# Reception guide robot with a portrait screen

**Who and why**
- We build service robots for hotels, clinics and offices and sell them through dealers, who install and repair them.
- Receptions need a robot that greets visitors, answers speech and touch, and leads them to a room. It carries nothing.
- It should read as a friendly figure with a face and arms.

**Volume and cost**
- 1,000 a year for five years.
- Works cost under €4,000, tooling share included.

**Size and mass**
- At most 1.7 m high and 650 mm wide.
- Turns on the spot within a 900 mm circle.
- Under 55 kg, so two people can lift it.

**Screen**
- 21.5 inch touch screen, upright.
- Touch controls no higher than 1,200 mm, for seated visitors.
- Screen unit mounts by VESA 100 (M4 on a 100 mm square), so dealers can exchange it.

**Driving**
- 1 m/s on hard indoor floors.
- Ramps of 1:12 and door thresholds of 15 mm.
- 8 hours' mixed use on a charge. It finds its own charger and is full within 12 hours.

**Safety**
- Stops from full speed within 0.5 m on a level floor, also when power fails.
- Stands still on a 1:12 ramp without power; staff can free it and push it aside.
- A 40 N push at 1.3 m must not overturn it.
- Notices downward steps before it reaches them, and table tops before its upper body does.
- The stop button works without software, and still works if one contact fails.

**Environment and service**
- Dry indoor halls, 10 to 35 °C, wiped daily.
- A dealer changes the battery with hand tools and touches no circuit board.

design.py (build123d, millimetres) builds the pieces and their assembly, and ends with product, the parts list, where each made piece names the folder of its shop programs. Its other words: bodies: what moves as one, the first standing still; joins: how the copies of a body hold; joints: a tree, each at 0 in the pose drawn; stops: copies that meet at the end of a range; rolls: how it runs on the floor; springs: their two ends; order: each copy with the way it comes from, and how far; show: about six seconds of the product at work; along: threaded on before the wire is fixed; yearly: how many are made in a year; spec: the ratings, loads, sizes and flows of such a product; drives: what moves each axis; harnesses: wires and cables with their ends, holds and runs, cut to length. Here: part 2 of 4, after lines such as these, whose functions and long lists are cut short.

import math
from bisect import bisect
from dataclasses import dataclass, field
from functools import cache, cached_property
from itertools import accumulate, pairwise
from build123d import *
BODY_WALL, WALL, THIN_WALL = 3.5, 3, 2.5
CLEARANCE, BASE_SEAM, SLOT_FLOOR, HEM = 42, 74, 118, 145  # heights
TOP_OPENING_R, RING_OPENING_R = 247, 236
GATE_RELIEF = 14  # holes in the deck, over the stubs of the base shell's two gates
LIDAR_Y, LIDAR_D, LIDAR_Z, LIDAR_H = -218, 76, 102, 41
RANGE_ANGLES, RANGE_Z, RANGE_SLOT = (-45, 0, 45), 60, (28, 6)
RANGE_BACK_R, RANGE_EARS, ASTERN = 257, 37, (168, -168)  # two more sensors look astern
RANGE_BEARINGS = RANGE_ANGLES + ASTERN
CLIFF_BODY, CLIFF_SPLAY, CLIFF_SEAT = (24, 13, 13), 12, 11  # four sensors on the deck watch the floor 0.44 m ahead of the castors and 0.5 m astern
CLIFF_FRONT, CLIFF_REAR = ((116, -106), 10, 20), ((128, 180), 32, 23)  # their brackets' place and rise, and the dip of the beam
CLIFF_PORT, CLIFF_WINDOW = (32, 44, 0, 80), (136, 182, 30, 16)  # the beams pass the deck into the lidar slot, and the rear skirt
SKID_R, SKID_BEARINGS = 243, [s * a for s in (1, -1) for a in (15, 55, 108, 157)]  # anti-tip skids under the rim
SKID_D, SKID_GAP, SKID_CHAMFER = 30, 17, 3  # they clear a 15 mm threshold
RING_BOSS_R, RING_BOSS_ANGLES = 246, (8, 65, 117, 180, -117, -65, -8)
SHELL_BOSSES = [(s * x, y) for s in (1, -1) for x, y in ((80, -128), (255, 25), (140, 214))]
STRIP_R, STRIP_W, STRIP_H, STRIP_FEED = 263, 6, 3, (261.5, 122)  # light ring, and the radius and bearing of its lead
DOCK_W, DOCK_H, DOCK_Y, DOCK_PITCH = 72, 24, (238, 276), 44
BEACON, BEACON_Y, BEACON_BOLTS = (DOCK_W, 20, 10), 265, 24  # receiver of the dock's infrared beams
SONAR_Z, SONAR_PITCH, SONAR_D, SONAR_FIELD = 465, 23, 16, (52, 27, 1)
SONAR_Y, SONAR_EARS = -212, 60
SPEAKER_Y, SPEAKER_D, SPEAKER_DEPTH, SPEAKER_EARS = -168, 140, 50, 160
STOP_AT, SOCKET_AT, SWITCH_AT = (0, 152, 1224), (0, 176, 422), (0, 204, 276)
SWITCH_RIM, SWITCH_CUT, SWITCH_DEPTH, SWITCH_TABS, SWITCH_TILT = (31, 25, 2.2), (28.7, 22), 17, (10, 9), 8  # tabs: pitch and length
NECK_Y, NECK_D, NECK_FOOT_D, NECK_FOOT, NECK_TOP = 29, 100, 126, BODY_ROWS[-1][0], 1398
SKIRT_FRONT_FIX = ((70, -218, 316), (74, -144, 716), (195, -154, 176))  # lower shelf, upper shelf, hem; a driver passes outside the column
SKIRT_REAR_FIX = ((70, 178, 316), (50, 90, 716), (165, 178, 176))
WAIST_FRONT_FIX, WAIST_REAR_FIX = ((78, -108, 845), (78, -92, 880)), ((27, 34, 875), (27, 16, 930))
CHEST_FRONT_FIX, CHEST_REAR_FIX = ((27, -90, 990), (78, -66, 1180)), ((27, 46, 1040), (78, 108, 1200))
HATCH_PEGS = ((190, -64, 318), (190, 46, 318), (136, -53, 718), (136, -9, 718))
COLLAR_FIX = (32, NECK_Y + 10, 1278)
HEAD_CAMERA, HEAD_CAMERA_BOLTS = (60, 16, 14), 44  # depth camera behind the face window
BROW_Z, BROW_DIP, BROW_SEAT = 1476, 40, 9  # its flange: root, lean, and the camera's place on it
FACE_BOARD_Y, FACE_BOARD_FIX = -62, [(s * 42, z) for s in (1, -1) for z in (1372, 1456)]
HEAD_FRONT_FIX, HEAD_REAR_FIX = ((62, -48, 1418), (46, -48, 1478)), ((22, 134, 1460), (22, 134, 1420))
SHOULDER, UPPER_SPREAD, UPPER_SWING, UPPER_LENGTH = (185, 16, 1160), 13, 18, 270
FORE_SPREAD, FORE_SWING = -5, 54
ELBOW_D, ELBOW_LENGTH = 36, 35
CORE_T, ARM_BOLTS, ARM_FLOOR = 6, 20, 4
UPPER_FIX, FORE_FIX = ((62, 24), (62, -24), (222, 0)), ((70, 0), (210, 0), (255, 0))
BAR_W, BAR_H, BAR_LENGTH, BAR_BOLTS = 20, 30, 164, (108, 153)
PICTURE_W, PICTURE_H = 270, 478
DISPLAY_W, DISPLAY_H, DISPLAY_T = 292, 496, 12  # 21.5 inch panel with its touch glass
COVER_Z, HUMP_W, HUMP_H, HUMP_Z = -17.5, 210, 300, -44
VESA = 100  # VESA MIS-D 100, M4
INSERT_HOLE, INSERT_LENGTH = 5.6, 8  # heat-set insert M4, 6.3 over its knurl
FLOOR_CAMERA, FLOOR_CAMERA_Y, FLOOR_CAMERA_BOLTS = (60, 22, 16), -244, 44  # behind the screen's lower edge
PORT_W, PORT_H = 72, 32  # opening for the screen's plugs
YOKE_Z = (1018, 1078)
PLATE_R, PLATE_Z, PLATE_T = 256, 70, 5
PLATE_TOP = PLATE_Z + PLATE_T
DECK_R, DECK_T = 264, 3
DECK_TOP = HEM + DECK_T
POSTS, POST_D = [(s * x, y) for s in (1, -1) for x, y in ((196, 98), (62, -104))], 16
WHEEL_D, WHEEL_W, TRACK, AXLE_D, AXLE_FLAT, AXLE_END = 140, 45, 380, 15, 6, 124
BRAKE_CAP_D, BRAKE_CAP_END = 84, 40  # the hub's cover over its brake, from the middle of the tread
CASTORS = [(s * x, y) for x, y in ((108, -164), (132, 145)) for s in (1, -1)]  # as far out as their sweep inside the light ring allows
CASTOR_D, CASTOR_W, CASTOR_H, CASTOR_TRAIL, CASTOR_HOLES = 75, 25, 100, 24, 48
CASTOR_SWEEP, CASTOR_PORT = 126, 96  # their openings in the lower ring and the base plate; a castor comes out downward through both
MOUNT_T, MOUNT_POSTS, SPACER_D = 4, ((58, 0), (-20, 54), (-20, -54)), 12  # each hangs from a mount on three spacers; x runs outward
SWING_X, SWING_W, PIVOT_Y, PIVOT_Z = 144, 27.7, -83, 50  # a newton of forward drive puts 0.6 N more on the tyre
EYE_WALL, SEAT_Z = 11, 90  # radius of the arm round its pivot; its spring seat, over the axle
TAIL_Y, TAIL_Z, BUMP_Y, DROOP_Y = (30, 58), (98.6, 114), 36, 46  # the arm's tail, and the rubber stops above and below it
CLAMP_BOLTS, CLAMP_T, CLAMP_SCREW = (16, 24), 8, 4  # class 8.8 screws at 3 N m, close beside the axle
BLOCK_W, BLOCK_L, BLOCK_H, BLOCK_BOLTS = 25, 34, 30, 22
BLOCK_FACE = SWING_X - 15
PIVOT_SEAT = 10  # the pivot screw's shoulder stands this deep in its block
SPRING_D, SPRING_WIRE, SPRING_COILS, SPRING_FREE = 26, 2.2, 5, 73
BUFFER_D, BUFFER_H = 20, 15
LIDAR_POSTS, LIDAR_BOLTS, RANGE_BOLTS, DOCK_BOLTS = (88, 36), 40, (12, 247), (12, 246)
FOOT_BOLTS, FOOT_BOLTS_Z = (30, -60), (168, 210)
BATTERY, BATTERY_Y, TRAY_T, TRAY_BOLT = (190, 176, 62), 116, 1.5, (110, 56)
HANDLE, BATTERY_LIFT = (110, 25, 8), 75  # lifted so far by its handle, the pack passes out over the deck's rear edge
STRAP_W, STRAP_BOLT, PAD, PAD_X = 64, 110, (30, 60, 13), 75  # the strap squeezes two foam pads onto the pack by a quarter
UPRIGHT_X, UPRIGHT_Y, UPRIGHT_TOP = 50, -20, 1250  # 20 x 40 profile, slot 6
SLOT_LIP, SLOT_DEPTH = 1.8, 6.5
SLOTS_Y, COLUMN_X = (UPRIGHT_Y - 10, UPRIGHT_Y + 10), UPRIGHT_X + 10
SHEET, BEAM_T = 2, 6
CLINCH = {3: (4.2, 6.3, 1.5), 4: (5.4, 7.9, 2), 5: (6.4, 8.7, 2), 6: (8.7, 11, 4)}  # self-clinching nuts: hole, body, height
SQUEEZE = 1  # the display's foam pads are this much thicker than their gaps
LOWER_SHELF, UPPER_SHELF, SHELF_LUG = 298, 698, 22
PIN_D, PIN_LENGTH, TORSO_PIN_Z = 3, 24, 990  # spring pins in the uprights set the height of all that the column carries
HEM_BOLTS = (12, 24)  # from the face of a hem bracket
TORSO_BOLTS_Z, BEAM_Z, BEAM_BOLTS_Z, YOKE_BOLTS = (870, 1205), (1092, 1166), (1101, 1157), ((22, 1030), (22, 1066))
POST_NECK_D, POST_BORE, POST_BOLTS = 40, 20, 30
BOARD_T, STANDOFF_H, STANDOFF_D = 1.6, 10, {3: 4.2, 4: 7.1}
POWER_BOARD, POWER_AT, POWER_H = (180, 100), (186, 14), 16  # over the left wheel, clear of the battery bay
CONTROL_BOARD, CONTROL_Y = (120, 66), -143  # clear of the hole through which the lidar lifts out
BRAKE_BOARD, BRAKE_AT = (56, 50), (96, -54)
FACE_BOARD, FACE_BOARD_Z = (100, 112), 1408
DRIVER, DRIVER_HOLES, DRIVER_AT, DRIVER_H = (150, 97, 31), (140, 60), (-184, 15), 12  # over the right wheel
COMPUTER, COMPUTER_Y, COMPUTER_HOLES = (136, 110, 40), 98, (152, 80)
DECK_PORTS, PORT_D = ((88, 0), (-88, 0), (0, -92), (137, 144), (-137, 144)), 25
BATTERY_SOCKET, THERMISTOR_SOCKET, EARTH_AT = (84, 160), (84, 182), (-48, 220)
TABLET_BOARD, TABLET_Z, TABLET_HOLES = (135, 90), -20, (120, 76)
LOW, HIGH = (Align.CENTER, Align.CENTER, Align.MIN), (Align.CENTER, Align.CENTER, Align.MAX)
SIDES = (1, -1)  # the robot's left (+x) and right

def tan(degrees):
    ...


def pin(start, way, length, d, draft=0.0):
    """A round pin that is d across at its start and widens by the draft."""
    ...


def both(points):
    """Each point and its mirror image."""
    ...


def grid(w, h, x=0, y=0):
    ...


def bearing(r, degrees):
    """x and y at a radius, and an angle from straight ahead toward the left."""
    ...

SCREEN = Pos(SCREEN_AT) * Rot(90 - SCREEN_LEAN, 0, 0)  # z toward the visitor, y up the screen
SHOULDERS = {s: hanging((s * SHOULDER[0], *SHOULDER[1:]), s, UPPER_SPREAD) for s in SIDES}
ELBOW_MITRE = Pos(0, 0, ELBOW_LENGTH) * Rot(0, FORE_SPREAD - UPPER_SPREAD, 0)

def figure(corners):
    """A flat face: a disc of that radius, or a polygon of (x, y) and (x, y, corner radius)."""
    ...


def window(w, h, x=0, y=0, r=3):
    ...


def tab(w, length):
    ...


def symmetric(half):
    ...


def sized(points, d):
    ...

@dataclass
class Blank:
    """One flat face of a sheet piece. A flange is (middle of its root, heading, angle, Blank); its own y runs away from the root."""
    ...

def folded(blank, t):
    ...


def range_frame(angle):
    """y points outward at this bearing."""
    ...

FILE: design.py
def mapped(place, points):
    """Points of a level frame in the robot's x and y; what follows their own x and y stays."""
    return [(*tuple((place * Pos(x, y)).position)[:2], *rest) for x, y, *rest in points]


UPRIGHT_CORES = both([(UPRIGHT_X, y) for y in SLOTS_Y])
SKIDS = [bearing(SKID_R, a) for a in SKID_BEARINGS]
CASTOR_SEATS = [Pos(x, y, CASTOR_H) * Rot(0, 0, 180 * (x < 0)) for x, y in CASTORS]
CASTOR_BOLTS, MOUNT_BOLTS = ([p for seat in CASTOR_SEATS for p in mapped(seat, holes)] for holes in (grid(CASTOR_HOLES, CASTOR_HOLES), MOUNT_POSTS))
RANGE_SCREWS = [p for a in RANGE_BEARINGS for p in mapped(range_frame(a), both([RANGE_BOLTS]))]
CLIFF_BRACKETS = [Pos(s * x, y, DECK_TOP) * Rot(0, 0, 180 + s * CLIFF_SPLAY if y < 0 else -s * CLIFF_SPLAY) for (x, y), *_ in (CLIFF_FRONT, CLIFF_REAR) for s in SIDES]
CLIFF_FOOT = both([(12, -11.5)])
CLIFF_SCREWS = [p for place in CLIFF_BRACKETS for p in mapped(place, CLIFF_FOOT)]
RING_SCREWS = [bearing(RING_BOSS_R, a) for a in RING_BOSS_ANGLES]
POWER, WHEEL_DRIVER = Pos(*POWER_AT, HEM + POWER_H) * Rot(0, 0, -90), Pos(*DRIVER_AT, HEM + DRIVER_H) * Rot(0, 0, 90)
POWER_HOLES = [(k * (POWER_BOARD[0] / 2 - 5), s * (POWER_BOARD[1] / 2 - 5)) for k in (1, -1, 0) for s in SIDES]
CONTROL_HOLES = [*grid(CONTROL_BOARD[0] - 10, CONTROL_BOARD[1] - 10), (0, 0)]
POWER_POSTS, DRIVER_POSTS, CONTROL_POSTS = mapped(POWER, POWER_HOLES), mapped(WHEEL_DRIVER, grid(*DRIVER_HOLES)), mapped(Pos(0, CONTROL_Y), CONTROL_HOLES)
BRAKE_HOLES = grid(BRAKE_BOARD[0] - 10, BRAKE_BOARD[1] - 10)
BRAKE_POSTS = [(x + u, y + v) for x, y in both([BRAKE_AT]) for u, v in BRAKE_HOLES]
HEM_BRACKETS = [Pos(x, y, DECK_TOP) * Rot(0, 0, 180 * (y < 0)) for x, y, _ in both([SKIRT_FRONT_FIX[2], SKIRT_REAR_FIX[2]])]
HEM_SCREWS = [tuple((place * Pos(0, -d)).position)[:2] for place in HEM_BRACKETS for d in HEM_BOLTS]


def base_plate():
    inner, outer = (TRACK - WHEEL_W) / 2 - 5, (TRACK + WHEEL_W) / 2 + 5
    side, nose, cap, end = BLOCK_FACE - 1, PIVOT_Y - EYE_WALL - 3, BRAKE_CAP_D / 2 + 6, TRACK / 2 + BRAKE_CAP_END + 5
    well = [(76, 14, 5), (side, 14, 3), (side, DROOP_Y - 7, 3), (inner, DROOP_Y - 7, 3), (inner, 77, 6), (outer, 77, 6), (outer, cap, 3), (end, cap, 8),
            (end, -cap, 8), (outer, -cap, 3), (outer, -77, 6), (inner, -77, 3), (inner, nose, 3), (side, nose, 3), (side, -14, 3), (76, -14, 5)]
    blocks = both([(BLOCK_FACE - BLOCK_W / 2, PIVOT_Y + s * BLOCK_BOLTS / 2) for s in SIDES])
    access = sized(grid(LIDAR_BOLTS, LIDAR_BOLTS, 0, LIDAR_Y), 6.5)  # a driver reaches the lidar's screws from below
    return Blank(PLATE_R, sized(POSTS + SKIDS, 6.6) + sized(UPRIGHT_CORES, 5.5) + sized(CASTORS, CASTOR_PORT) + access,
                 sized(MOUNT_BOLTS, 6) + sized(blocks + both([TRAY_BOLT, DOCK_BOLTS]), 5) + sized([*RING_SCREWS, EARTH_AT], 4)
                 + sized(grid(*LIDAR_POSTS, 0, LIDAR_Y) + RANGE_SCREWS, 3), [[(s * x, y, r) for x, y, r in well] for s in SIDES]), PLATE_T


def castor_mount():
    (tip, _), (x, y), _ = MOUNT_POSTS
    edge = CASTOR_HOLES / 2 + 8
    half = [(tip + 9, 7, 6), (edge, edge, 20), (x + 6, y + 9, 8), (-edge, y + 9, 8)]
    return Blank(half + [(u, -v, r) for u, v, r in reversed(half)], [*sized(MOUNT_POSTS, 6.6), (0, 0, 36)], sized(grid(CASTOR_HOLES, CASTOR_HOLES), 5)), MOUNT_T


def deck():
    windows = [window(21, 41, s * UPRIGHT_X, UPRIGHT_Y, 1.5) for s in SIDES] + [window(WHEEL_W + 10, 72, s * TRACK / 2, 0, 6) for s in SIDES]
    windows += [mapped(place, window(*CLIFF_PORT)) for place in CLIFF_BRACKETS[:2]]
    bay = window(BATTERY[0] + 4, BATTERY[1] + 4, 0, BATTERY_Y)  # the pack lifts out here
    ports = sized(DECK_PORTS, PORT_D) + both([(TOP_OPENING_R, 0, GATE_RELIEF)]) + [(0, LIDAR_Y, LIDAR_D + 2)]
    return Blank(DECK_R, sized(POSTS, 6.6) + sized(SHELL_BOSSES, 4.8) + ports, sized(HEM_SCREWS, 4) + sized(CLIFF_SCREWS, 3),
                 windows + [bay], seats=sized(CONTROL_POSTS + BRAKE_POSTS + POWER_POSTS, STANDOFF_D[3]) + sized(DRIVER_POSTS, STANDOFF_D[4]),
                 nuts=both([(SWING_X, 0, 6, 1), (SWING_X, BUMP_Y, 6, 1), (*FOOT_BOLTS, 5, -1), (STRAP_BOLT, BATTERY_Y, 5, -1)])), DECK_T


def cliff_bracket(rise, dip):
    """A foot, an upright, and a head that leans out over the floor along y; the sensor's socket passes through it."""
    w = RANGE_EARS + 11
    head = Blank(tab(w, CLIFF_SEAT + 8), windows=[window(13, 8, 0, CLIFF_SEAT, 1)], nuts=both([(RANGE_EARS / 2, CLIFF_SEAT, 3, 1)]))
    upright = Blank(symmetric([(w / 2, 0), (w / 2, rise)]), flanges=[((0, rise), 90, -dip, head)])
    return Blank(symmetric([(w / 2, 0), (w / 2, -17, 3)]), sized(CLIFF_FOOT, 3.4), flanges=[((0, 0), 90, 90, upright)]), SHEET


def column_foot():
    root, w = UPRIGHT_Y - 20 - 2 * DECK_T, 2 * COLUMN_X + 4
    upstand = Blank(tab(w, 68), both([(UPRIGHT_X, z - DECK_TOP - 2 * DECK_T, 5.5) for z in FOOT_BOLTS_Z]), windows=[window(14, 38, x, 36, 4) for x in (-22, 0, 22)])
    return Blank(symmetric([(w / 2, root), (w / 2, root - 26, 4)]), both([(*FOOT_BOLTS, 5.5)]), flanges=[((0, root), 90, 90, upstand)]), DECK_T


def shelf(level, front, rear, pegs, switch=False, **more):
    """A tray across the column: its lugs stand on the uprights' pins, and its flanges carry the skirt halves, the side panels' grommets and the main switch."""
    b, nose, tail = 2 * SHEET, front[0] + 12, rear[0] + 12
    x, y0, y1 = pegs[0][0] - b, pegs[0][1] - 18, pegs[-1][1] + 18
    half = [(nose, front[1] + b), (x, y0), (x, y1), (tail, rear[1] - b)]
    flanges = [((0, front[1] + b), -90, 90, Blank(tab(2 * nose, 24), both([(front[0], front[2] - level - b, 5)])))]
    flanges += [((s * rear[0], rear[1] - b), 90, 90, Blank(tab(24, 24), nuts=[(0, rear[2] - level - b, 4, 1)])) for s in SIDES]
    flanges += [((s * x, (y0 + y1) / 2), 90 - 90 * s, 90, Blank(tab(y1 - y0, 28), [(y - (y0 + y1) / 2, z - level - b, 12) for _, y, z in pegs])) for s in SIDES]
    lugs = [((s * (COLUMN_X + b), UPRIGHT_Y), 90 + 90 * s, -90, Blank(tab(40, SHELF_LUG), both([(10, 13, 5.5)]))) for s in SIDES]
    if switch:
        w, root, drop = SWITCH_RIM[0] + 17, SWITCH_AT[1] - b, level - SHEET - SWITCH_AT[2]
        half += [(w / 2, rear[1] - b, 3), (w / 2, root)]
        lugs.append(((0, root), 90, -90, Blank(tab(w, 2 * drop), windows=[window(*SWITCH_CUT, 0, drop, 0.3)])))
    return Blank(symmetric(half), windows=[window(2 * (COLUMN_X + b), 120, 0, UPRIGHT_Y - 12, 6)], flanges=lugs + flanges, **more), SHEET


def lower_shelf():
    return shelf(LOWER_SHELF, SKIRT_FRONT_FIX[0], SKIRT_REAR_FIX[0], HATCH_PEGS[:2], switch=True, nuts=[(*p, 4, -1) for p in grid(*COMPUTER_HOLES, 0, COMPUTER_Y)])


def upper_shelf():
    return shelf(UPPER_SHELF, SKIRT_FRONT_FIX[1], SKIRT_REAR_FIX[1], HATCH_PEGS[2:])


def hem_bracket():
    """Its hole passes the front skirt's screw, or takes a clinch nut for the rear skirt's."""
    b, hole = 2 * SHEET, SKIRT_REAR_FIX[2][2] - DECK_TOP - 2 * SHEET
    return Blank(symmetric([(10, -b), (10, -HEM_BOLTS[1] - 7, 3)]), [(0, -d, 4.5) for d in HEM_BOLTS],
                 flanges=[((0, -b), 90, 90, Blank(tab(20, hole + 8), nuts=[(0, hole, 4, 1)]))]), SHEET


def torso_plate(side):
    """Drawn in y and z. Its tabs carry the waist and chest halves, and the screen's yoke bolts to it."""
    b, edges, flanges = 2 * SHEET, {}, []
    for way, fixings in ((-1, WAIST_FRONT_FIX + CHEST_FRONT_FIX), (1, WAIST_REAR_FIX + CHEST_REAR_FIX)):
        for x, y, z in fixings:
            out = x > COLUMN_X
            hole = x - COLUMN_X - b if out else COLUMN_X - SHEET - x
            fold = side if out else -side
            lug = Blank(tab(20, hole + 8), [(0, hole, 5)] * (way < 0), nuts=[(0, hole, 4, fold)] * (way > 0))
            flanges.append(((y - way * b, z), 90 - 90 * way, 90 * fold, lug))
            edges.setdefault(way, []).append([(y - way * b, z - way * 10), (y - way * b, z + way * 10)])
    (f0, f1, f2, f3), (r0, r1, r2, r3) = edges[-1], edges[1]
    outline = [(4, 835, 4), *r0, *r1, (12, 985, 10), *r2, (42, 1160, 10), *r3, (4, 1218, 10), (-44, 1218, 4), *f3, (-48, 1140, 10), (-48, 1020, 10), *f2,
               (-48, 960, 10), (-48, 905, 10), *f1, *f0]
    return Blank(outline, [(y, z, 5.5) for y in SLOTS_Y for z in TORSO_BOLTS_Z], flanges=flanges, nuts=[(*p, 5, -side) for p in YOKE_BOLTS],
                 seats=[(UPRIGHT_Y, TORSO_PIN_Z, PIN_D + 0.2)], windows=[window(BAR_W + 10, BEAM_Z[1] - BEAM_Z[0] + 4, SHOULDER[1] - 2, sum(BEAM_Z) / 2, 2)]), SHEET


BAR_SCREWS = [(SHOULDERS[s] * Pos(0, 0, -d)).position for s in SIDES for d in BAR_BOLTS]


def shoulder_beam():
    outline = symmetric([(COLUMN_X, BEAM_Z[0], 3), (90, 1120, 3), (90, 1152, 3), (COLUMN_X, BEAM_Z[1], 3)])
    return Blank(outline, both([(UPRIGHT_X, z, 5.5) for z in BEAM_BOLTS_Z]), [(p.X, p.Z, 5) for p in BAR_SCREWS],
                 seats=both([(UPRIGHT_X, sum(BEAM_Z) / 2, PIN_D + 0.2)])), BEAM_T


def neck_plate():
    return Blank(window(2 * COLUMN_X + 4, 108, 0, 12, 5), sized(UPRIGHT_CORES, 5.5) + [(0, NECK_Y, POST_BORE - 2)] + both([(POST_BOLTS / 2, NECK_Y, 4.5)]),
                 both([(*COLLAR_FIX[:2], 3)])), DECK_T


YOKE = SCREEN * Pos(0, 0, HUMP_Z - SHEET)


def screen_bracket(side):
    """One half of the yoke: its foot takes two VESA screws, and its leg reaches back to a torso plate."""
    half, inner = VESA / 2 + 12, side * (PORT_W / 2 + 4)
    far = [(YOKE.inverse() * Pos(0, y, z)).position for y, z in ((-122, YOKE_Z[1]), (36, YOKE_Z[1]), (36, YOKE_Z[0]), (-122, YOKE_Z[0]))]
    bolts = [(YOKE.inverse() * Pos(0, y, z)).position for y, z in YOKE_BOLTS]
    leg = Blank([(-side * half, 0), *((-side * p.Y, -p.Z - SHEET, 4) for p in far), (side * half, 0)], [(-side * p.Y, -p.Z - SHEET, 5.5) for p in bolts])
    return Blank([(inner, -half, 4), (side * COLUMN_X, -half), (side * COLUMN_X, half), (inner, half, 4)], [(side * VESA / 2, s * VESA / 2, 4.5) for s in SIDES],
                 flanges=[((side * COLUMN_X, 0), 90 - 90 * side, -90, leg)]), SHEET


def head_bracket():
    b, front, (_, back, z) = 2 * SHEET, HEAD_FRONT_FIX[0][1], HEAD_REAR_FIX[0]
    x, root = HEAD_CAMERA[0] / 2 + 2, BROW_Z - NECK_TOP - b
    seat = Blank(tab(2 * x, 2 * BROW_SEAT), both([(HEAD_CAMERA_BOLTS / 2, BROW_SEAT, 3.4)]), windows=[window(14, 8, 0, BROW_SEAT, 1)])
    brow = Blank(symmetric([(70, 0), (70, 30, 5), (54, 84, 5), (x + 3, 84, 2), (x + 3, root - b, 1), (x, root - b, 1), (x, root)]),
                 both([(u, h - NECK_TOP - b, 5) for u, _, h in HEAD_FRONT_FIX]), windows=[window(72, 36, 0, 42, 8)], flanges=[((0, root), 90, -BROW_DIP, seat)])
    nape = Blank(tab(84, z - NECK_TOP + 6), nuts=both([(u, h - NECK_TOP - b, 4, 1) for u, _, h in HEAD_REAR_FIX]))
    return Blank(symmetric([(70, front + b), (42, NECK_Y, 20), (42, back - b)]), [(0, NECK_Y, POST_BORE)] + both([(POST_BOLTS / 2, NECK_Y, 4.5)]),
                 flanges=[((0, back - b), 90, 90, nape), ((0, front + b), -90, 90, brow)]), SHEET


def lidar_plate():
    return Blank(window(LIDAR_POSTS[0] + 14, LIDAR_BOLTS + 16, r=6), sized(grid(*LIDAR_POSTS) + grid(LIDAR_BOLTS, LIDAR_BOLTS), 3.4)), SHEET


def range_bracket():
    root = RANGE_BACK_R - 2 * SHEET
    return Blank(symmetric([(24, root), (24, root - 11, 3)]), both([(*RANGE_BOLTS, 3.4)]),
                 flanges=[((0, root), 90, -90, Blank(tab(48, 13), nuts=both([(RANGE_EARS / 2, PLATE_Z - 2 * SHEET - RANGE_Z, 3, -1)])))]), SHEET


def battery_tray():
    """Its four flanges locate the pack."""
    (x, y), ear, lug = (v / 2 for v in BATTERY[:2]), TRAY_BOLT[0] + 10, TRAY_BOLT[1] - BATTERY_Y
    back, start, stop = x - 10, lug + 22, y - 10
    outline = symmetric([(back, -y), (back, lug - 15, 2), (ear, lug - 15, 3), (ear, lug + 15, 3), (back, lug + 15, 2), (back, start, 2), (x, start), (x, stop), (back, stop, 2), (back, y)])
    flanges = [((0, s * y), 90 * s, 90, Blank(tab(2 * back, 14))) for s in SIDES] + [((s * x, (start + stop) / 2), 90 - 90 * s, 90, Blank(tab(stop - start, 14))) for s in SIDES]
    return Blank(outline, both([(TRAY_BOLT[0], lug, 5.5)]), windows=[window(BATTERY[0] - 60, BATTERY[1] - 50, r=10)], flanges=flanges), TRAY_T


def battery_strap():
    """It bridges the battery bay; the pack's handle lies under its window."""
    x, ear = PAD_X + PAD[0] / 2 + 2, STRAP_BOLT + 12
    return Blank(symmetric([(x, -STRAP_W / 2, 5), (ear, -12, 5), (ear, 12, 5), (x, STRAP_W / 2, 5)]), both([(STRAP_BOLT, 0, 5.5)]),
                 windows=[window(HANDLE[0] + 4, HANDLE[1] + 7, r=6)]), SHEET


def battery_pad():
    return Blank(window(*PAD[:2])), PAD[2]


def display_pad():
    return Blank(window(16, DISPLAY_H - 30)), -COVER_Z - THIN_WALL - DISPLAY_T + SQUEEZE


def axle_clamp():
    return Blank(window(CLAMP_BOLTS[0] + 14, CLAMP_BOLTS[1] + 14), seats=sized(grid(*CLAMP_BOLTS), CLAMP_SCREW + 0.5)), CLAMP_T


def bolt_pair(x, degrees):
    return [(x + s * ARM_BOLTS / 2 * math.cos(math.radians(degrees)), s * ARM_BOLTS / 2 * math.sin(math.radians(degrees))) for s in SIDES]


UPPER_BOLTS, FORE_BOLTS = bolt_pair(0, UPPER_SWING) + bolt_pair(UPPER_LENGTH, UPPER_SWING + 90), bolt_pair(0, FORE_SWING)  # their angles set the pose


def upper_arm_core():
    half = [(-20, 25, 12), (UPPER_FIX[0][0], 33, 20), (UPPER_LENGTH + 16, 17, 10)]
    return Blank(half + [(x, -y, r) for x, y, r in reversed(half)], sized(UPPER_BOLTS, 5.5) + sized(UPPER_FIX, 4.6)), CORE_T


def forearm_core():
    half = [(-17, 16, 12), (30, 24, 40), (FORE_FIX[-1][0] + 12, 10, 8)]
    return Blank(half + [(x, -y, r) for x, y, r in reversed(half)], sized(FORE_BOLTS, 5.5) + sized(FORE_FIX, 4.6)), CORE_T


def make_base_plate():
    return folded(*base_plate())


def make_deck():
    return folded(*deck())


def make_castor_mount():
    return folded(*castor_mount())


def make_front_cliff_bracket():
    return folded(*cliff_bracket(*CLIFF_FRONT[1:]))


def make_rear_cliff_bracket():
    return folded(*cliff_bracket(*CLIFF_REAR[1:]))


def make_column_foot():
    return folded(*column_foot())


def make_lower_shelf():
    return folded(*lower_shelf())


def make_upper_shelf():
    return folded(*upper_shelf())


def make_hem_bracket():
    return folded(*hem_bracket())


def make_shoulder_beam():
    return folded(*shoulder_beam())


def make_neck_plate():
    return folded(*neck_plate())


def make_left_screen_bracket():
    return folded(*screen_bracket(1))


def make_right_screen_bracket():
    return folded(*screen_bracket(-1))


def make_head_bracket():
    return folded(*head_bracket())


def make_lidar_plate():
    return folded(*lidar_plate())


def make_range_bracket():
    return folded(*range_bracket())


def make_battery_tray():
    return folded(*battery_tray())


def make_battery_strap():
    return folded(*battery_strap())


def make_battery_pad():
    return folded(*battery_pad())


def make_display_pad():
    return folded(*display_pad())


def make_axle_clamp():
    return folded(*axle_clamp())


def make_upper_arm_core():
    return folded(*upper_arm_core())


def make_forearm_core():
    return folded(*forearm_core())


def make_left_torso_plate():
    return folded(*torso_plate(1))


def make_right_torso_plate():
    return folded(*torso_plate(-1))


# ---------------------------------------------------------------- sawn, turned and milled pieces
@dataclass
class Bore:
    """A drilled hole; with thread, it is tapped M d that deep."""
    at: tuple
    way: tuple
    d: float
    depth: float
    thread: float = 0
    reamed: bool = False

    def cut(self):
        add(pin(self.at, self.way, self.depth, self.d - PITCH[self.d] if self.thread else self.d), mode=Mode.SUBTRACT)
        if self.thread:
            add(pin(self.at, self.way, self.thread, self.d), mode=Mode.SUBTRACT)


PITCH = {3: 0.5, 4: 0.7, 5: 0.8, 6: 1, 8: 1.25}
UP, DOWN = (0, 0, 1), (0, 0, -1)
UPRIGHT_LENGTH, POST_LENGTH, NECK_POST_LENGTH = UPRIGHT_TOP - PLATE_TOP, HEM - PLATE_TOP, NECK_TOP - WALL - UPRIGHT_TOP - DECK_T
DOCK_DEPTH = DOCK_Y[1] - DOCK_Y[0]
CONTACT_D, CONTACT_T, CONTACT_SHANK, CONTACT_LENGTH = 16, 3, 8.1, DOCK_DEPTH + 0.4  # pressed into 8 H7 and kept by a washer
UPRIGHT_BORES = [Bore((0, y, z), way, 5, 18, 15) for y in (-10, 10) for z, way in ((0, UP), (UPRIGHT_LENGTH, DOWN))]
SIDE_PINS_Z = [level - SHEET - SHELF_LUG - PIN_D / 2 for level in (LOWER_SHELF, UPPER_SHELF)] + [TORSO_PIN_Z]
UPRIGHT_BORES += [Bore((10, 0, z - PLATE_TOP), (-1, 0, 0), PIN_D, 23) for z in SIDE_PINS_Z] + [Bore((0, 20, sum(BEAM_Z) / 2 - PLATE_TOP), (0, -1, 0), PIN_D, 20)]
POST_BORES = [Bore((0, 0, z), way, 6, 19, 15) for z, way in ((0, UP), (POST_LENGTH, DOWN))]
NECK_POST_BORES = [Bore((s * POST_BOLTS / 2, 0, z), way, 4, 15, 12) for s in SIDES for z, way in ((0, UP), (NECK_POST_LENGTH, DOWN))]

BAR_BORES = ([Bore((s * ARM_BOLTS / 2, 0, -CORE_T / 2), DOWN, 5, 17, 14) for s in SIDES] + [Bore((0, BAR_W / 2, -d), (0, -1, 0), 5.5, BAR_W + 3) for d in BAR_BOLTS])
ELBOW_BORES = ([Bore((s * ARM_BOLTS / 2, 0, 0), UP, 5, 16, 13.5) for s in SIDES]
               + [Bore((0, s * ARM_BOLTS / 2, ELBOW_LENGTH), tuple(-Plane(ELBOW_MITRE).z_dir), 5, 16, 13.5) for s in SIDES])
BLOCK_BORES = ([Bore((BLOCK_W / 2, 0, PLATE_Z - PIVOT_Z), (-1, 0, 0), 8, BLOCK_W + 6, BLOCK_W + 3),
                Bore((BLOCK_W / 2, 0, PLATE_Z - PIVOT_Z), (-1, 0, 0), 10, PIVOT_SEAT, reamed=True)]
               + [Bore((0, s * BLOCK_BOLTS / 2, BLOCK_H), DOWN, 5.5, BLOCK_H + 3) for s in SIDES])
DOCK_BORES = ([Bore((s * DOCK_PITCH / 2, DOCK_DEPTH, DOCK_H / 2), (0, -1, 0), 8, DOCK_DEPTH + 4, reamed=True) for s in SIDES]
              + [Bore((s * DOCK_BOLTS[0], DOCK_BOLTS[1] - DOCK_Y[0], DOCK_H), DOWN, 5.5, DOCK_H + 3) for s in SIDES]
              + [Bore((s * BEACON_BOLTS / 2, BEACON_Y - DOCK_Y[0], DOCK_H), DOWN, 2.3, 12) for s in SIDES])
CONTACT_BORE = Bore((0, 0, -CONTACT_LENGTH), UP, 4, 13, 10)
SKID_LENGTH = PLATE_Z - SKID_GAP
SKID_BORE = Bore((0, 0, SKID_LENGTH), DOWN, 6, 26, 22)
LUG_Z = WHEEL_D / 2 - AXLE_FLAT + 0.5  # the clamp bears on the axle's flat, not on the arm
SWING_LAY = Rot(0, 0, -22) * Pos(-PIVOT_Y, -PIVOT_Z)  # from the robot's y and z to the bar that the arm is milled from
SWING_BORES = [Bore(tuple((SWING_LAY * Pos(at)).position), tuple(Plane(SWING_LAY).y_dir * way), *sizes)
               for at, way, *sizes in (*(((y, LUG_Z, x), 1, CLAMP_SCREW, 17, 14) for x, y in grid(*CLAMP_BOLTS)), ((0, SEAT_Z, 0), -1, 6, 19, 16))]
BUSH_D = 12


def profile():
    """20 x 40 aluminium profile with six 6 mm slots."""
    groove = [(-3.1, 0), (-3.1, SLOT_LIP), (-5.5, SLOT_LIP), (-5.5, 3.4), (-2.4, SLOT_DEPTH)]
    groove += [(-u, v) for u, v in reversed(groove)]
    half = [(9.5, -20), (10, -19.5), *((10 - v, y + u) for y in (-10, 10) for u, v in groove), (10, 19.5), (9.5, 20), *((-u, 20 - v) for u, v in groove)]
    cores = [[(2.1 * math.cos(k * math.pi / 12), y + 2.1 * math.sin(k * math.pi / 12)) for k in range(24)] for y in (-10, 10)]
    return half + [(-x, -y) for x, y in half], [symmetric([(2.6, -6.2), (6, -2.8), (8.2, -2.8), (8.2, 2.8), (6, 2.8), (2.6, 6.2)]), *cores]


def make_upright():
    outline, voids = profile()
    with BuildPart() as upright:
        with BuildSketch():
            Polygon(*outline, align=None)
            Polygon(*voids[0], align=None, mode=Mode.SUBTRACT)
            with Locations((0, -10), (0, 10)):
                Circle(2.1, mode=Mode.SUBTRACT)
        extrude(amount=UPRIGHT_LENGTH)
        for bore in UPRIGHT_BORES:
            bore.cut()
    return upright.part


def make_deck_post():
    with BuildPart() as post:
        Cylinder(POST_D / 2, POST_LENGTH, align=LOW)
        chamfer(post.edges().filter_by(GeomType.CIRCLE), 0.5)
        for bore in POST_BORES:
            bore.cut()
    return post.part


def make_skid():
    with BuildPart() as skid:
        Cylinder(SKID_D / 2, SKID_LENGTH, align=LOW)
        chamfer(skid.edges().sort_by(Axis.Z)[0], SKID_CHAMFER)
        chamfer(skid.edges().sort_by(Axis.Z)[-1], 0.5)
        SKID_BORE.cut()
    return skid.part


def make_neck_post():
    with BuildPart() as post:
        Cylinder(POST_NECK_D / 2, NECK_POST_LENGTH, align=LOW)
        chamfer(post.edges().filter_by(GeomType.CIRCLE), 0.5)
        Hole(POST_BORE / 2)
        for bore in NECK_POST_BORES:
            bore.cut()
    return post.part


def make_shoulder_bar():
    with BuildPart() as bar:
        with Locations((0, 0, -CORE_T / 2)):
            Box(BAR_H, BAR_W, BAR_LENGTH, align=HIGH)
        for bore in BAR_BORES:
            bore.cut()
    return bar.part


def make_elbow_spacer():
    with BuildPart() as spacer:
        Cylinder(ELBOW_D / 2, 2 * ELBOW_LENGTH, align=LOW)
        split(bisect_by=Plane(ELBOW_MITRE), keep=Keep.BOTTOM)
        for bore in ELBOW_BORES:
            bore.cut()
    return spacer.part


def make_pivot_block():
    with BuildPart() as block:
        Box(BLOCK_W, BLOCK_L, BLOCK_H, align=LOW)
        for bore in BLOCK_BORES:
            bore.cut()
    return block.part


def make_dock_block():
    with BuildPart() as block:
        Box(DOCK_W, DOCK_DEPTH, DOCK_H, align=(Align.CENTER, Align.MIN, Align.MIN))
        for bore in DOCK_BORES:
            bore.cut()
    return block.part


def make_dock_contact():
    with BuildPart() as contact:
        Cylinder(CONTACT_D / 2, CONTACT_T, align=LOW)
        Cylinder(CONTACT_SHANK / 2, CONTACT_LENGTH, align=HIGH)
        rims = contact.edges().filter_by(GeomType.CIRCLE).sort_by(Axis.Z)
        chamfer([rims[0], rims[-1]], 0.5)
        CONTACT_BORE.cut()
    return contact.part


def swing_outline():
    """The swing arm from the side (y, z): pivot eye ahead and low, axle seat below, spring seat above it, and the tail between its stops."""
    (root, end), (low, top) = TAIL_Y, TAIL_Z
    nose, belly, back, lug = PIVOT_Y - EYE_WALL, PIVOT_Z - EYE_WALL, PIVOT_Z + EYE_WALL, CLAMP_BOLTS[1] / 2 + 7
    side = figure([(nose, back, 10), (nose, belly, 10), (PIVOT_Y + 18, belly, 20), (-34, LUG_Z, 12), (lug, LUG_Z, 2), (root, 78, 8), (root, low, 7), (end, low, 2),
                   (end, top, 2), (root, top, 4), (18, SEAT_Z, 7), (-30, SEAT_Z, 20), (PIVOT_Y + 16, back, 10)])
    with BuildSketch() as outline:
        add(side)
        with Locations((0, WHEEL_D / 2 - 10)):
            SlotCenterToCenter(20, AXLE_D + 0.1, rotation=90, mode=Mode.SUBTRACT)
    return SWING_LAY * outline.sketch.face()


def make_swing_arm():
    outline = swing_outline()
    with BuildPart() as arm:
        extrude(outline, SWING_W / 2, both=True)
        Hole(BUSH_D / 2)
        chamfer([e for e in arm.edges().filter_by(GeomType.CIRCLE) if abs(e.radius - BUSH_D / 2) < 0.01], 0.5)
        for bore in SWING_BORES:
            bore.cut()
    return arm.part


def make_wheel_spring():
    with BuildPart() as spring:
        Cylinder(SPRING_D / 2, HEM - SEAT_Z, align=LOW)
        Hole(SPRING_D / 2 - SPRING_WIRE)
    return spring.part


# ---------------------------------------------------------------- bought parts
def spun(*points):
    """A round part from its half section (r, z)."""
    with BuildPart() as part:
        with BuildSketch(Plane.XZ):
            Polygon(*points, align=None)
        revolve(axis=Axis.Z)
    return part.part


SCREW_HEADS = {"ISO4762": {4: (7, 4), 5: (8.5, 5), 6: (10, 6)}, "ISO7380": {5: (9.5, 2.75), 6: (10.5, 3.3)},
               "ISO7045": {3: (5.6, 2.4), 4: (8, 3.1)}, "TAPPING": {2.9: (5.5, 2.4), 4.2: (8, 3.5)}}


@cache
def make_screw(name):
    kind, size = name.split()
    d, length = map(float, size.lstrip("M").split("x"))
    across, high = SCREW_HEADS[kind][d]
    with BuildPart() as screw:
        Cylinder(across / 2, high, align=LOW)
        fillet(screw.edges().sort_by(Axis.Z)[-1], high * {"ISO4762": 0.1, "ISO7380": 0.85}.get(kind, 0.5))
        Cylinder(d / 2, length, align=HIGH)
        with BuildSketch(Plane.XY.offset(high)):
            if kind in ("ISO4762", "ISO7380"):
                RegularPolygon(0.4 * d, 6)
            else:
                Rectangle(0.9 * d, 0.2 * d)
                Rectangle(0.2 * d, 0.9 * d)
        extrude(amount=-0.55 * high, mode=Mode.SUBTRACT)
    return screw.part


def make_slot_nut():
    with BuildPart() as nut:
        with BuildSketch(Plane.YZ.offset(-5)):
            Polygon(*symmetric([(2.6, -3.9), (5, -1.5), (5, 0), (2.9, 0), (2.9, 0.9)]), align=None)
        extrude(amount=15)
        Hole(2.5)
        with Locations((6.5, 0, SLOT_LIP - SLOT_DEPTH + 1.5)):
            Sphere(1.5)  # the sprung ball bears on the slot's floor, and keeps the nut where it is put
    return nut.part


@cache
def make_clinch_nut(d):
    hole, body, high = CLINCH[d]
    return spun((d / 2, -0.9), (hole / 2, -0.9), (hole / 2, 0), (body / 2, 0), (body / 2, high), (d / 2, high))


def make_washer(bore, across, high):
    return spun((bore / 2, 0), (across / 2, 0), (across / 2, high), (bore / 2, high))


def make_column_pin():
    r = PIN_D / 2
    return spun((r - 0.6, 0), (r - 0.2, 0), (r, 0.6), (r, PIN_LENGTH - 0.6), (r - 0.2, PIN_LENGTH), (r - 0.6, PIN_LENGTH))


def make_pivot_bush():
    return spun((5.03, 1), (5.03, -9), (BUSH_D / 2, -9), (BUSH_D / 2, 0), (9, 0), (9, 1))  # bore 10 E10 once pressed in


def make_buffer():
    return spun((0, -10), (3, -10), (3, 0), (BUFFER_D / 2, 0), (BUFFER_D / 2, 4), (BUFFER_D / 2 - 3, BUFFER_H), (0, BUFFER_H))


def make_droop_pad():
    return spun((0, -3), (5, -3), (6, 0), (0, 0))


def make_deck_grommet():
    bore, hole, lip = PORT_D / 2 - 3, PORT_D / 2, PORT_D / 2 + 2.5
    return spun((bore, -2), (lip, -2), (lip, 0), (hole, 0), (hole, DECK_T), (lip, DECK_T), (lip, DECK_T + 2), (bore, DECK_T + 2))


def make_tie_mount():
    with BuildPart() as mount:
        Box(19, 19, 1.5, align=LOW)
        Box(6, 10, 4.5, align=LOW)
        with Locations((0, 0, 1.5)):
            Box(6, 5, 1.8, align=LOW, mode=Mode.SUBTRACT)
    return mount.part


def make_clinch_standoff(d, high):
    return make_washer(d, STANDOFF_D[d], high)


def make_insert():
    # As set: its knurl has melted into the wall of the hole
    return spun((2, -INSERT_LENGTH), (INSERT_HOLE / 2, -INSERT_LENGTH), (INSERT_HOLE / 2, 0), (2, 0))


def make_hub_motor_stator():
    """z runs outward from the middle of the tread; the brake lies outside the windings."""
    end, collar, brake, face = AXLE_END - TRACK / 2, SWING_X + 16 - TRACK / 2, BRAKE_CAP_D / 2 - 5, BRAKE_CAP_END - 8
    with BuildPart() as stator:
        with BuildSketch(Plane.XZ):
            r = AXLE_D / 2
            Polygon((0, end), (r - 0.5, end), (r, end + 0.5), (r, collar), (10, collar), (10, -4), (38, -4), (38, -12), (52, -12), (52, 12), (brake, 12), (brake, face),
                    (10, face), (10, face + 5), (0, face + 5), align=None)
        revolve(axis=Axis.Z)
        with Locations((AXLE_FLAT + 5, 0, end)):
            Box(10, 20, collar - end, align=LOW, mode=Mode.SUBTRACT)
    return stator.part


def make_hub_motor_wheel():
    with BuildPart() as wheel:
        Cylinder(WHEEL_D / 2, WHEEL_W)
        fillet(wheel.edges().filter_by(GeomType.CIRCLE), 7)
        Cylinder(BRAKE_CAP_D / 2, BRAKE_CAP_END, align=LOW)
        fillet(wheel.edges().sort_by(Axis.Z)[-1], 6)
        Cylinder(52.6, 24.4, mode=Mode.SUBTRACT)  # air gap round the stator
        Cylinder(BRAKE_CAP_D / 2 - 4, BRAKE_CAP_END - 7.8, align=LOW, mode=Mode.SUBTRACT)  # and round the brake
        with Locations((0, 0, BRAKE_CAP_END - 2.8)):
            Cylinder(10.03, WHEEL_D, align=HIGH, mode=Mode.SUBTRACT)  # bores of the two ball bearings
        with BuildSketch(Plane.XZ):  # tread grooves, and the joint of tyre and rim
            with Locations((WHEEL_D / 2, -8), (WHEEL_D / 2, 8), (57, WHEEL_W / 2), (57, -WHEEL_W / 2)):
                Rectangle(3, 3)
        revolve(axis=Axis.Z, mode=Mode.SUBTRACT)
    return wheel.part


CASTOR_AXLE = Location((-CASTOR_TRAIL, 0, CASTOR_D / 2 - CASTOR_H), (90, 0, 0))


def make_castor_plate():
    with BuildPart() as plate:
        with BuildSketch():
            RectangleRounded(60, 60, 5)
            with GridLocations(CASTOR_HOLES, CASTOR_HOLES, 2, 2):
                Circle(3.1, mode=Mode.SUBTRACT)
        extrude(amount=-2)
        Cylinder(18, 5.8, align=HIGH)  # upper ball race
        Cylinder(4, 12.2, align=HIGH)  # king pin
        with Locations((0, 0, -12.2)):
            Cylinder(5.8, 1.8, align=HIGH)
    return plate.part


def make_castor_fork():
    axle = CASTOR_AXLE.position
    cheek = Plane.XZ * figure([(20, -10), (-20, -10), (axle.X - 10, axle.Z - 7, 6), (axle.X + 5, axle.Z - 7, 6), (20, -18)])
    with BuildPart() as fork:
        extrude(cheek, CASTOR_W / 2 + 4, both=True)
        with Locations((0, 0, -12)):
            Box(90, CASTOR_W + 3.4, CASTOR_H, align=HIGH, mode=Mode.SUBTRACT)
        with Locations((0, 0, -10)):
            Cylinder(20, 4, align=LOW)  # lower ball race
            Cylinder(4.1, 10, mode=Mode.SUBTRACT)
        with Locations(CASTOR_AXLE):
            Cylinder(3, 36)
    return fork.part


def make_castor_wheel():
    with BuildPart() as wheel:
        with Locations(CASTOR_AXLE):
            Cylinder(CASTOR_D / 2, CASTOR_W)
            fillet(wheel.edges().filter_by(GeomType.CIRCLE), 8)
            Cylinder(7.4, CASTOR_W + 3)
            Cylinder(3.1, 30, mode=Mode.SUBTRACT)
    return wheel.part


def make_battery():
    with BuildPart() as battery:
        Box(*BATTERY, align=LOW)
        fillet(battery.edges().filter_by(Axis.Z), 5)
        with Locations((BATTERY_SOCKET[0], BATTERY_SOCKET[1] - BATTERY_Y, BATTERY[2])):
            Box(12, 20, 4, align=LOW)  # XT60 socket
        with Locations((THERMISTOR_SOCKET[0], THERMISTOR_SOCKET[1] - BATTERY_Y, BATTERY[2])):
            Box(5, 8, 4, align=LOW)
        with BuildSketch(Plane.XZ):  # webbing handle
            x, top = HANDLE[0] / 2, BATTERY[2]
            Polygon((x, top), (x - 25, top + HANDLE[2]), (25 - x, top + HANDLE[2]), (-x, top), align=None)
            Polygon((x - 8, top), (x - 26, top + HANDLE[2] - 2), (26 - x, top + HANDLE[2] - 2), (8 - x, top), align=None, mode=Mode.SUBTRACT)
        extrude(amount=HANDLE[1] / 2, both=True)
    return battery.part


def finned_case(size, holes, flange, sockets):
    """An aluminium case with fins, a mounting flange and sockets (x, y, z, length, width, height)."""
    with BuildPart() as case:
        Box(holes[0] + 10, size[1], flange, align=LOW)
        Box(holes[0] - 14, *size[1:], align=LOW)
        with Locations(*grid(*holes)):
            Hole(2.25)
        with Locations((0, 14, size[2])), GridLocations(8, 0, 13, 1):
            Box(4, size[1] - 24, 10, mode=Mode.SUBTRACT)
        for x, y, z, *box in sockets:
            with Locations((x, y, z)):
                Box(*box)
    return case.part


DRIVER_SOCKETS = {"left motor": 54, "left encoder": 31, "supply": 8, "bus": -8, "right encoder": -31, "right motor": -54}  # along its top inner edge
COMPUTER_SOCKETS = {"supply": 34, "serial": 20, "lidar": 5, "camera": -12, "network": -29}  # x, on its front


def make_motor_driver():
    return finned_case(DRIVER, DRIVER_HOLES, 3, [(x, 12 - DRIVER[1] / 2, DRIVER[2], 24 if "encoder" in name else 13, 7, 8) for name, x in DRIVER_SOCKETS.items()])


def make_computer():
    return finned_case(COMPUTER, COMPUTER_HOLES, 3, [(x, -COMPUTER[1] / 2, COMPUTER[2] / 2, 13, 4, 12) for x in COMPUTER_SOCKETS.values()])


def make_lidar():
    with BuildPart() as lidar:
        Cylinder(LIDAR_D / 2, 19, align=LOW)
        Cylinder(LIDAR_D / 2 - 1, LIDAR_H, align=LOW)
        fillet(lidar.edges().sort_by(Axis.Z)[-1], 3)
        with Locations(*grid(LIDAR_BOLTS, LIDAR_BOLTS)):
            Cylinder(1.5, 7, align=LOW, mode=Mode.SUBTRACT)
    return lidar.part


def make_range_sensor():
    """z looks outward, y is up."""
    with BuildPart() as sensor:
        Box(29.5, 13, 12, align=LOW)
        Box(28, 8, 15, align=LOW)  # lens
        with BuildSketch():
            SlotCenterToCenter(RANGE_EARS, 7.5)
            with Locations(*both([(RANGE_EARS / 2, 0)])):
                Circle(1.6, mode=Mode.SUBTRACT)
        extrude(amount=2)
        with Locations((0, 9, 6)):
            Box(10, 6, 5)  # socket
    return sensor.part


def make_cliff_sensor():
    """It looks along z."""
    with BuildPart() as sensor:
        Box(*CLIFF_BODY, align=LOW)
        with BuildSketch():
            SlotCenterToCenter(RANGE_EARS, 7.5)
            with Locations(*both([(RANGE_EARS / 2, 0)])):
                Circle(1.6, mode=Mode.SUBTRACT)
        extrude(amount=2)
        Box(10, 5, 6, align=HIGH)  # socket
        with Locations(*both([(5, 0, CLIFF_BODY[2])])):
            Cylinder(3.5, 2, mode=Mode.SUBTRACT)  # emitter and lens
    return sensor.part


def make_beacon_receiver():
    with BuildPart() as receiver:
        Box(*BEACON, align=LOW)
        with Locations(*both([(BEACON_BOLTS / 2, 0, BEACON[2])])):
            CounterBoreHole(1.6, 3.2, BEACON[2] - 2)
        with Locations((0, -6)):
            Box(12, 5, BEACON[2] + 4, align=LOW)  # socket
        with Locations(*both([(26, BEACON[1] / 2, BEACON[2] / 2)])):
            Cylinder(3, 8, rotation=(90, 0, 0), mode=Mode.SUBTRACT)  # an eye for each of the dock's two beams
    return receiver.part


def make_floor_camera():
    """It looks along -y, down the screen: the floor from the base's rim to 0.8 m ahead of the front castors."""
    with BuildPart() as camera:
        Box(*FLOOR_CAMERA, align=HIGH)
        fillet(camera.edges().filter_by(Axis.Y), 3)
        with Locations(*both([(FLOOR_CAMERA_BOLTS / 2, 0)])):
            Cylinder(1.5, 7, align=HIGH, mode=Mode.SUBTRACT)
        with Locations(*both([(10, -FLOOR_CAMERA[1] / 2, -9)])):
            Cylinder(4, 2, rotation=(90, 0, 0), mode=Mode.SUBTRACT)  # emitter and lens
        Box(8, 5, 5.2, align=LOW)  # its lead passes the cover here
    return camera.part


def make_head_camera():
    """It looks along z, from 15 to 65 degrees below level: over the screen and the hands, at all that stands in their way."""
    with BuildPart() as camera:
        Box(*HEAD_CAMERA, align=LOW)
        fillet(camera.edges().filter_by(Axis.Z), 3)
        with Locations(*both([(HEAD_CAMERA_BOLTS / 2, 0)])):
            Cylinder(1.5, 6, align=LOW, mode=Mode.SUBTRACT)
        with Locations(*both([(10, 0, HEAD_CAMERA[2])])):
            Cylinder(4, 2, mode=Mode.SUBTRACT)  # emitter and lens
        with BuildSketch():
            SlotOverall(8.4, 2.6)  # USB-C socket
        extrude(amount=6.5, mode=Mode.SUBTRACT)
    return camera.part


def make_main_switch_housing():
    (length, width), (pitch, tab_length) = SWITCH_CUT, SWITCH_TABS
    with BuildPart() as housing:
        Box(*SWITCH_RIM, align=LOW)
        fillet(housing.edges().filter_by(Axis.Z), 1)
        Box(length - 0.5, width - 0.3, SWITCH_DEPTH, align=HIGH)
        with BuildSketch(Plane.XZ):  # snap wedges
            Polygon((length / 2 - 0.3, -0.8), (length / 2 + 0.45, -3.4), (length / 2 - 0.3, -11), align=None)
            mirror(about=Plane.YZ)
        extrude(amount=5, both=True)
        Box(length - 2.5, width - 1.7, 11, mode=Mode.SUBTRACT)
        with Locations((0, 0, SWITCH_RIM[2] / 2)):
            Cylinder(0.65, width - 0.8, rotation=(90, 0, 0), mode=Mode.SUBTRACT)
        with Locations((0, 0, -SWITCH_DEPTH), (pitch, 0, -SWITCH_DEPTH)):
            Box(0.8, 6.3, tab_length, align=HIGH)
    return housing.part


def make_main_switch_rocker():
    r, top = SWITCH_CUT[0] / 2 - 1.4, 1.4
    with BuildPart() as rocker:
        with BuildSketch(Plane.XZ):
            Circle(r)
            Polygon((0, top), (-r, top + r * tan(SWITCH_TILT)), (-r, -2), (r, -2), (r, top + r * tan(SWITCH_TILT)), align=None, mode=Mode.INTERSECT)
        extrude(amount=SWITCH_CUT[1] / 2 - 1, both=True)
        Cylinder(0.6, SWITCH_CUT[1] - 0.9, rotation=(90, 0, 0))
    return rocker.part


def make_light_strip():
    inner, outer = STRIP_R - STRIP_W / 2, STRIP_R + STRIP_W / 2
    return spun((inner, 0), (inner + 1, -STRIP_H), (outer - 1, -STRIP_H), (outer, 0))


def make_sonar():
    with BuildPart() as sonar:
        Box(SONAR_EARS + 10, 22, 2, align=HIGH)
        Box(13, 6, 8, align=HIGH)  # socket
        with Locations(*both([(SONAR_EARS / 2, 0)])):
            Hole(1.6)
        with Locations(*both([(SONAR_PITCH / 2, 0)])):
            Cylinder(SONAR_D / 2, 15.5, align=LOW)
        with Locations(*both([(SONAR_PITCH / 2, 0, 15.5)])):
            Hole(SONAR_D / 2 - 1.5, 1)
    return sonar.part


def make_loudspeaker():
    with BuildPart() as speaker:
        with BuildSketch():
            SlotCenterToCenter(SPEAKER_EARS, 16)
            Circle(SPEAKER_D / 2 - 5, mode=Mode.SUBTRACT)
            with Locations(*both([(SPEAKER_EARS / 2, 0)])):
                Circle(2.3, mode=Mode.SUBTRACT)
        extrude(amount=-3)
        with BuildSketch(Plane.XZ):  # closed box, cone and dust cap
            Polygon((0, -SPEAKER_DEPTH), (SPEAKER_D / 2 - 8, -SPEAKER_DEPTH), (SPEAKER_D / 2, -3), (SPEAKER_D / 2, 0), (46, 0), (15, -17), (0, -12), align=None)
        revolve(axis=Axis.Z)
    return speaker.part


def make_charging_socket_nut():
    with BuildPart() as nut:
        with BuildSketch(Plane.XY.offset(-WALL)):
            RegularPolygon(7, 6, major_radius=False)
            Circle(6, mode=Mode.SUBTRACT)
        extrude(amount=-3)
    return nut.part


def make_charging_socket():
    return spun((0, -14), (6, -14), (6, 0), (6.9, 0), (6.9, 2), (3.15, 2), (3.15, -8), (1.2, -8), (1.2, 0), (0, 0))


def make_display():
    back = -THIN_WALL - DISPLAY_T
    with BuildPart() as display:
        with Locations((0, 0, back)):
            Box(DISPLAY_W, DISPLAY_H, DISPLAY_T, align=LOW)
            with Locations(*grid(*TABLET_HOLES)):
                Cylinder(3, back - TABLET_Z, align=HIGH)
                Cylinder(1.5, back - TABLET_Z, align=HIGH, mode=Mode.SUBTRACT)
            with Locations((0, -110)):
                Box(80, 10, 11, align=HIGH)  # sockets for LVDS, backlight and touch
    return display.part


def make_touch_glass():
    with BuildPart() as glass:
        with Locations((0, 0, -THIN_WALL)):
            Box(PICTURE_W - 2, PICTURE_H - 2, 1.8, align=LOW)
    return glass.part


TABLET_SOCKETS = {"network": (-22, 16, 15), "sound": (2, 8, 6), "supply": (22, 9, 9)}  # x, width, height; they face the port in the cover


def make_android_board():
    with BuildPart() as board:
        Box(*TABLET_BOARD, BOARD_T, align=HIGH)
        with Locations(*grid(*TABLET_HOLES)):
            Hole(1.6)
        with Locations((0, 26)):
            Box(40, 22, 11, align=HIGH)  # heat sink
        with Locations((0, 42), (0, -42)):
            Box(110, 6, 6, align=HIGH)  # rows of side-entry sockets
        for x, w, h in TABLET_SOCKETS.values():
            with Locations((x, 0)):
                Box(w, h, 18, align=HIGH)
    return board.part


def make_sensor_strip(length, lens=0):
    """The camera or the microphone row behind the bezel; its lead leaves toward -y."""
    with BuildPart() as strip:
        Box(length, 7, 5, align=HIGH)
        with Locations((length / 2 - 10, 0)):
            Box(10, 5, 14.6, align=HIGH)
        if lens:
            Cylinder(lens / 2, 2, align=LOW)
    return strip.part


def make_ear_lamp():
    with BuildPart() as lamp:
        Box(26, 68, 2, align=HIGH)
    return lamp.part


def bare_board(size, holes):
    with BuildPart() as board:
        with BuildSketch():
            RectangleRounded(*size, 3)
            with Locations(*holes):
                Circle(1.6, mode=Mode.SUBTRACT)
        extrude(amount=BOARD_T)
    return board.part


FACE_BOARD_HOLES = [(x, z - FACE_BOARD_Z) for x, z in FACE_BOARD_FIX]


def make_power_board():
    return bare_board(POWER_BOARD, POWER_HOLES)


def make_control_board():
    return bare_board(CONTROL_BOARD, CONTROL_HOLES)


def make_brake_board():
    return bare_board(BRAKE_BOARD, BRAKE_HOLES)


def make_face_board():
    return bare_board(FACE_BOARD, FACE_BOARD_HOLES)


# ---------------------------------------------------------------- catalogue units
RUBBER_GROMMET_HOLE = 12  # hole in the panel
RUBBER_GROMMET_T = 2  # panel thickness
RUBBER_GROMMET_BORE = 8  # bore, for the cable
RUBBER_GROMMET_OD = 16  # flange diameter
RUBBER_GROMMET_F = 2  # flange thickness, each side
RUBBER_GROMMET_H = 6  # height over all
RUBBER_GROMMET_SKIN = 0  # skin that closes the bore at the outer face, 0 if open


def make_rubber_grommet_grommet():
    with BuildPart() as grommet:
        with Locations((0, 0, RUBBER_GROMMET_F / 2), (0, 0, -RUBBER_GROMMET_T - RUBBER_GROMMET_F / 2)):
            Cylinder(RUBBER_GROMMET_OD / 2, RUBBER_GROMMET_F)
        fillet(grommet.edges(), 0.4 * RUBBER_GROMMET_F)
        with Locations((0, 0, -RUBBER_GROMMET_T / 2)):
            Cylinder(RUBBER_GROMMET_HOLE / 2, RUBBER_GROMMET_T)  # the groove that the panel sits in
        with Locations((0, 0, RUBBER_GROMMET_F - RUBBER_GROMMET_SKIN)):
            Cylinder(RUBBER_GROMMET_BORE / 2, RUBBER_GROMMET_H - RUBBER_GROMMET_SKIN, align=(Align.CENTER, Align.CENTER, Align.MAX), mode=Mode.SUBTRACT)
        rims = grommet.edges().filter_by(GeomType.CIRCLE).filter_by(lambda e: abs(e.radius - RUBBER_GROMMET_BORE / 2) < 0.01).sort_by(Axis.Z)
        fillet(rims[:1] if RUBBER_GROMMET_SKIN else rims, 0.2 * RUBBER_GROMMET_F)
    return grommet.part


PANEL_PUSH_BUTTON_BARREL = 19  # barrel thread, major diameter
PANEL_PUSH_BUTTON_HEAD = 22  # head diameter
PANEL_PUSH_BUTTON_HEAD_H = 2  # head height
PANEL_PUSH_BUTTON_BUTTON = 14.5  # button diameter
PANEL_PUSH_BUTTON_RAISE = 0.3  # how far the button stands above the head
PANEL_PUSH_BUTTON_TRAVEL = 2.5  # button travel
PANEL_PUSH_BUTTON_THREAD_L = 16  # threaded length behind the panel's front
PANEL_PUSH_BUTTON_DEPTH = 30  # depth behind the panel's front, without the tabs
PANEL_PUSH_BUTTON_TABS = [[-4.75, 0], [0, 0], [4.75, 0]]  # tabs' places, x and y
PANEL_PUSH_BUTTON_TAB_L = 7  # tab length
PANEL_PUSH_BUTTON_NUT = 22  # nut across flats
PANEL_PUSH_BUTTON_PANEL = 2  # panel thickness for which the nut is drawn
PANEL_PUSH_BUTTON_RING = []  # diameter of the light ring, on lit sizes


def make_panel_push_button_body():
    with BuildPart() as body:
        with Locations((0, 0, PANEL_PUSH_BUTTON_HEAD_H / 2)):
            Cylinder(PANEL_PUSH_BUTTON_HEAD / 2, PANEL_PUSH_BUTTON_HEAD_H)
        chamfer(body.edges().sort_by(Axis.Z)[-1], 0.8)
        with Locations((0, 0, -PANEL_PUSH_BUTTON_THREAD_L / 2)):
            Cylinder(PANEL_PUSH_BUTTON_BARREL / 2, PANEL_PUSH_BUTTON_THREAD_L)
        with Locations((0, 0, -PANEL_PUSH_BUTTON_DEPTH / 2)):
            Cylinder(PANEL_PUSH_BUTTON_BARREL / 2 - 1, PANEL_PUSH_BUTTON_DEPTH)  # plastic switch block
        with Locations(*[(x, y, -PANEL_PUSH_BUTTON_DEPTH - PANEL_PUSH_BUTTON_TAB_L / 2) for x, y in PANEL_PUSH_BUTTON_TABS]):
            Box(0.5, 2.2 if PANEL_PUSH_BUTTON_BARREL < 14 else 2.8, PANEL_PUSH_BUTTON_TAB_L)
        with Locations(*[Location((x, y, -PANEL_PUSH_BUTTON_DEPTH - PANEL_PUSH_BUTTON_TAB_L + 2), (0, 90, 0)) for x, y in PANEL_PUSH_BUTTON_TABS]):
            Cylinder(0.6, 1, mode=Mode.SUBTRACT)
        for ring in PANEL_PUSH_BUTTON_RING:  # light ring round the button
            with Locations((0, 0, PANEL_PUSH_BUTTON_HEAD_H)):
                Cylinder(ring / 2, 0.5, mode=Mode.SUBTRACT)
        with Locations((0, 0, PANEL_PUSH_BUTTON_HEAD_H - 2.6 - PANEL_PUSH_BUTTON_TRAVEL)):
            Cylinder(PANEL_PUSH_BUTTON_BUTTON / 2 + 0.1, 9, align=(Align.CENTER, Align.CENTER, Align.MIN), mode=Mode.SUBTRACT)
    return body.part


def make_panel_push_button_button():
    with BuildPart() as button:
        with Locations((0, 0, PANEL_PUSH_BUTTON_HEAD_H - 2.5)):
            Cylinder(PANEL_PUSH_BUTTON_BUTTON / 2, 2.5 + PANEL_PUSH_BUTTON_RAISE, align=(Align.CENTER, Align.CENTER, Align.MIN))
        fillet(button.edges().sort_by(Axis.Z)[-1], 0.25)
    return button.part


def make_panel_push_button_nut():
    with BuildPart() as nut:
        with BuildSketch(Plane.XY.offset(-PANEL_PUSH_BUTTON_PANEL)):
            RegularPolygon(PANEL_PUSH_BUTTON_NUT / 2, 6, major_radius=False)
            Circle(PANEL_PUSH_BUTTON_BARREL / 2 + 0.04, mode=Mode.SUBTRACT)
        extrude(amount=-3)
    return nut.part


EMERGENCY_STOP_D = 22  # threaded body in the hole
EMERGENCY_STOP_COLLAR = 29.5  # collar diameter
EMERGENCY_STOP_COLLAR_H = 11  # collar height
EMERGENCY_STOP_HEAD = 40  # mushroom head diameter
EMERGENCY_STOP_HEAD_H = 19  # head height
EMERGENCY_STOP_RISE = 39  # head's top above the panel, without a key
EMERGENCY_STOP_TRAVEL = 5  # travel to the latch
EMERGENCY_STOP_KEY_D = 0  # lock barrel in the head, 0 for twist release
EMERGENCY_STOP_PANEL = 2  # panel thickness that it is drawn for
EMERGENCY_STOP_MAX_PANEL = 5  # thickest panel
EMERGENCY_STOP_NUT = 29  # fixing ring diameter
EMERGENCY_STOP_NUT_H = 6  # fixing ring height
EMERGENCY_STOP_DEEP = 47  # depth behind the panel's front, without solder tabs
EMERGENCY_STOP_BLOCK_W = 10  # width of one contact block
EMERGENCY_STOP_BLOCK_L = 38  # length of the contact blocks
EMERGENCY_STOP_BLOCKS = 2  # contact blocks side by side
EMERGENCY_STOP_SCREW = 5.5  # head of a terminal screw, turned from behind (0: solder tabs)
EMERGENCY_STOP_TERM_W = 0  # solder tab's width (0: screw terminals)
EMERGENCY_STOP_TERM_T = 0  # solder tab's thickness
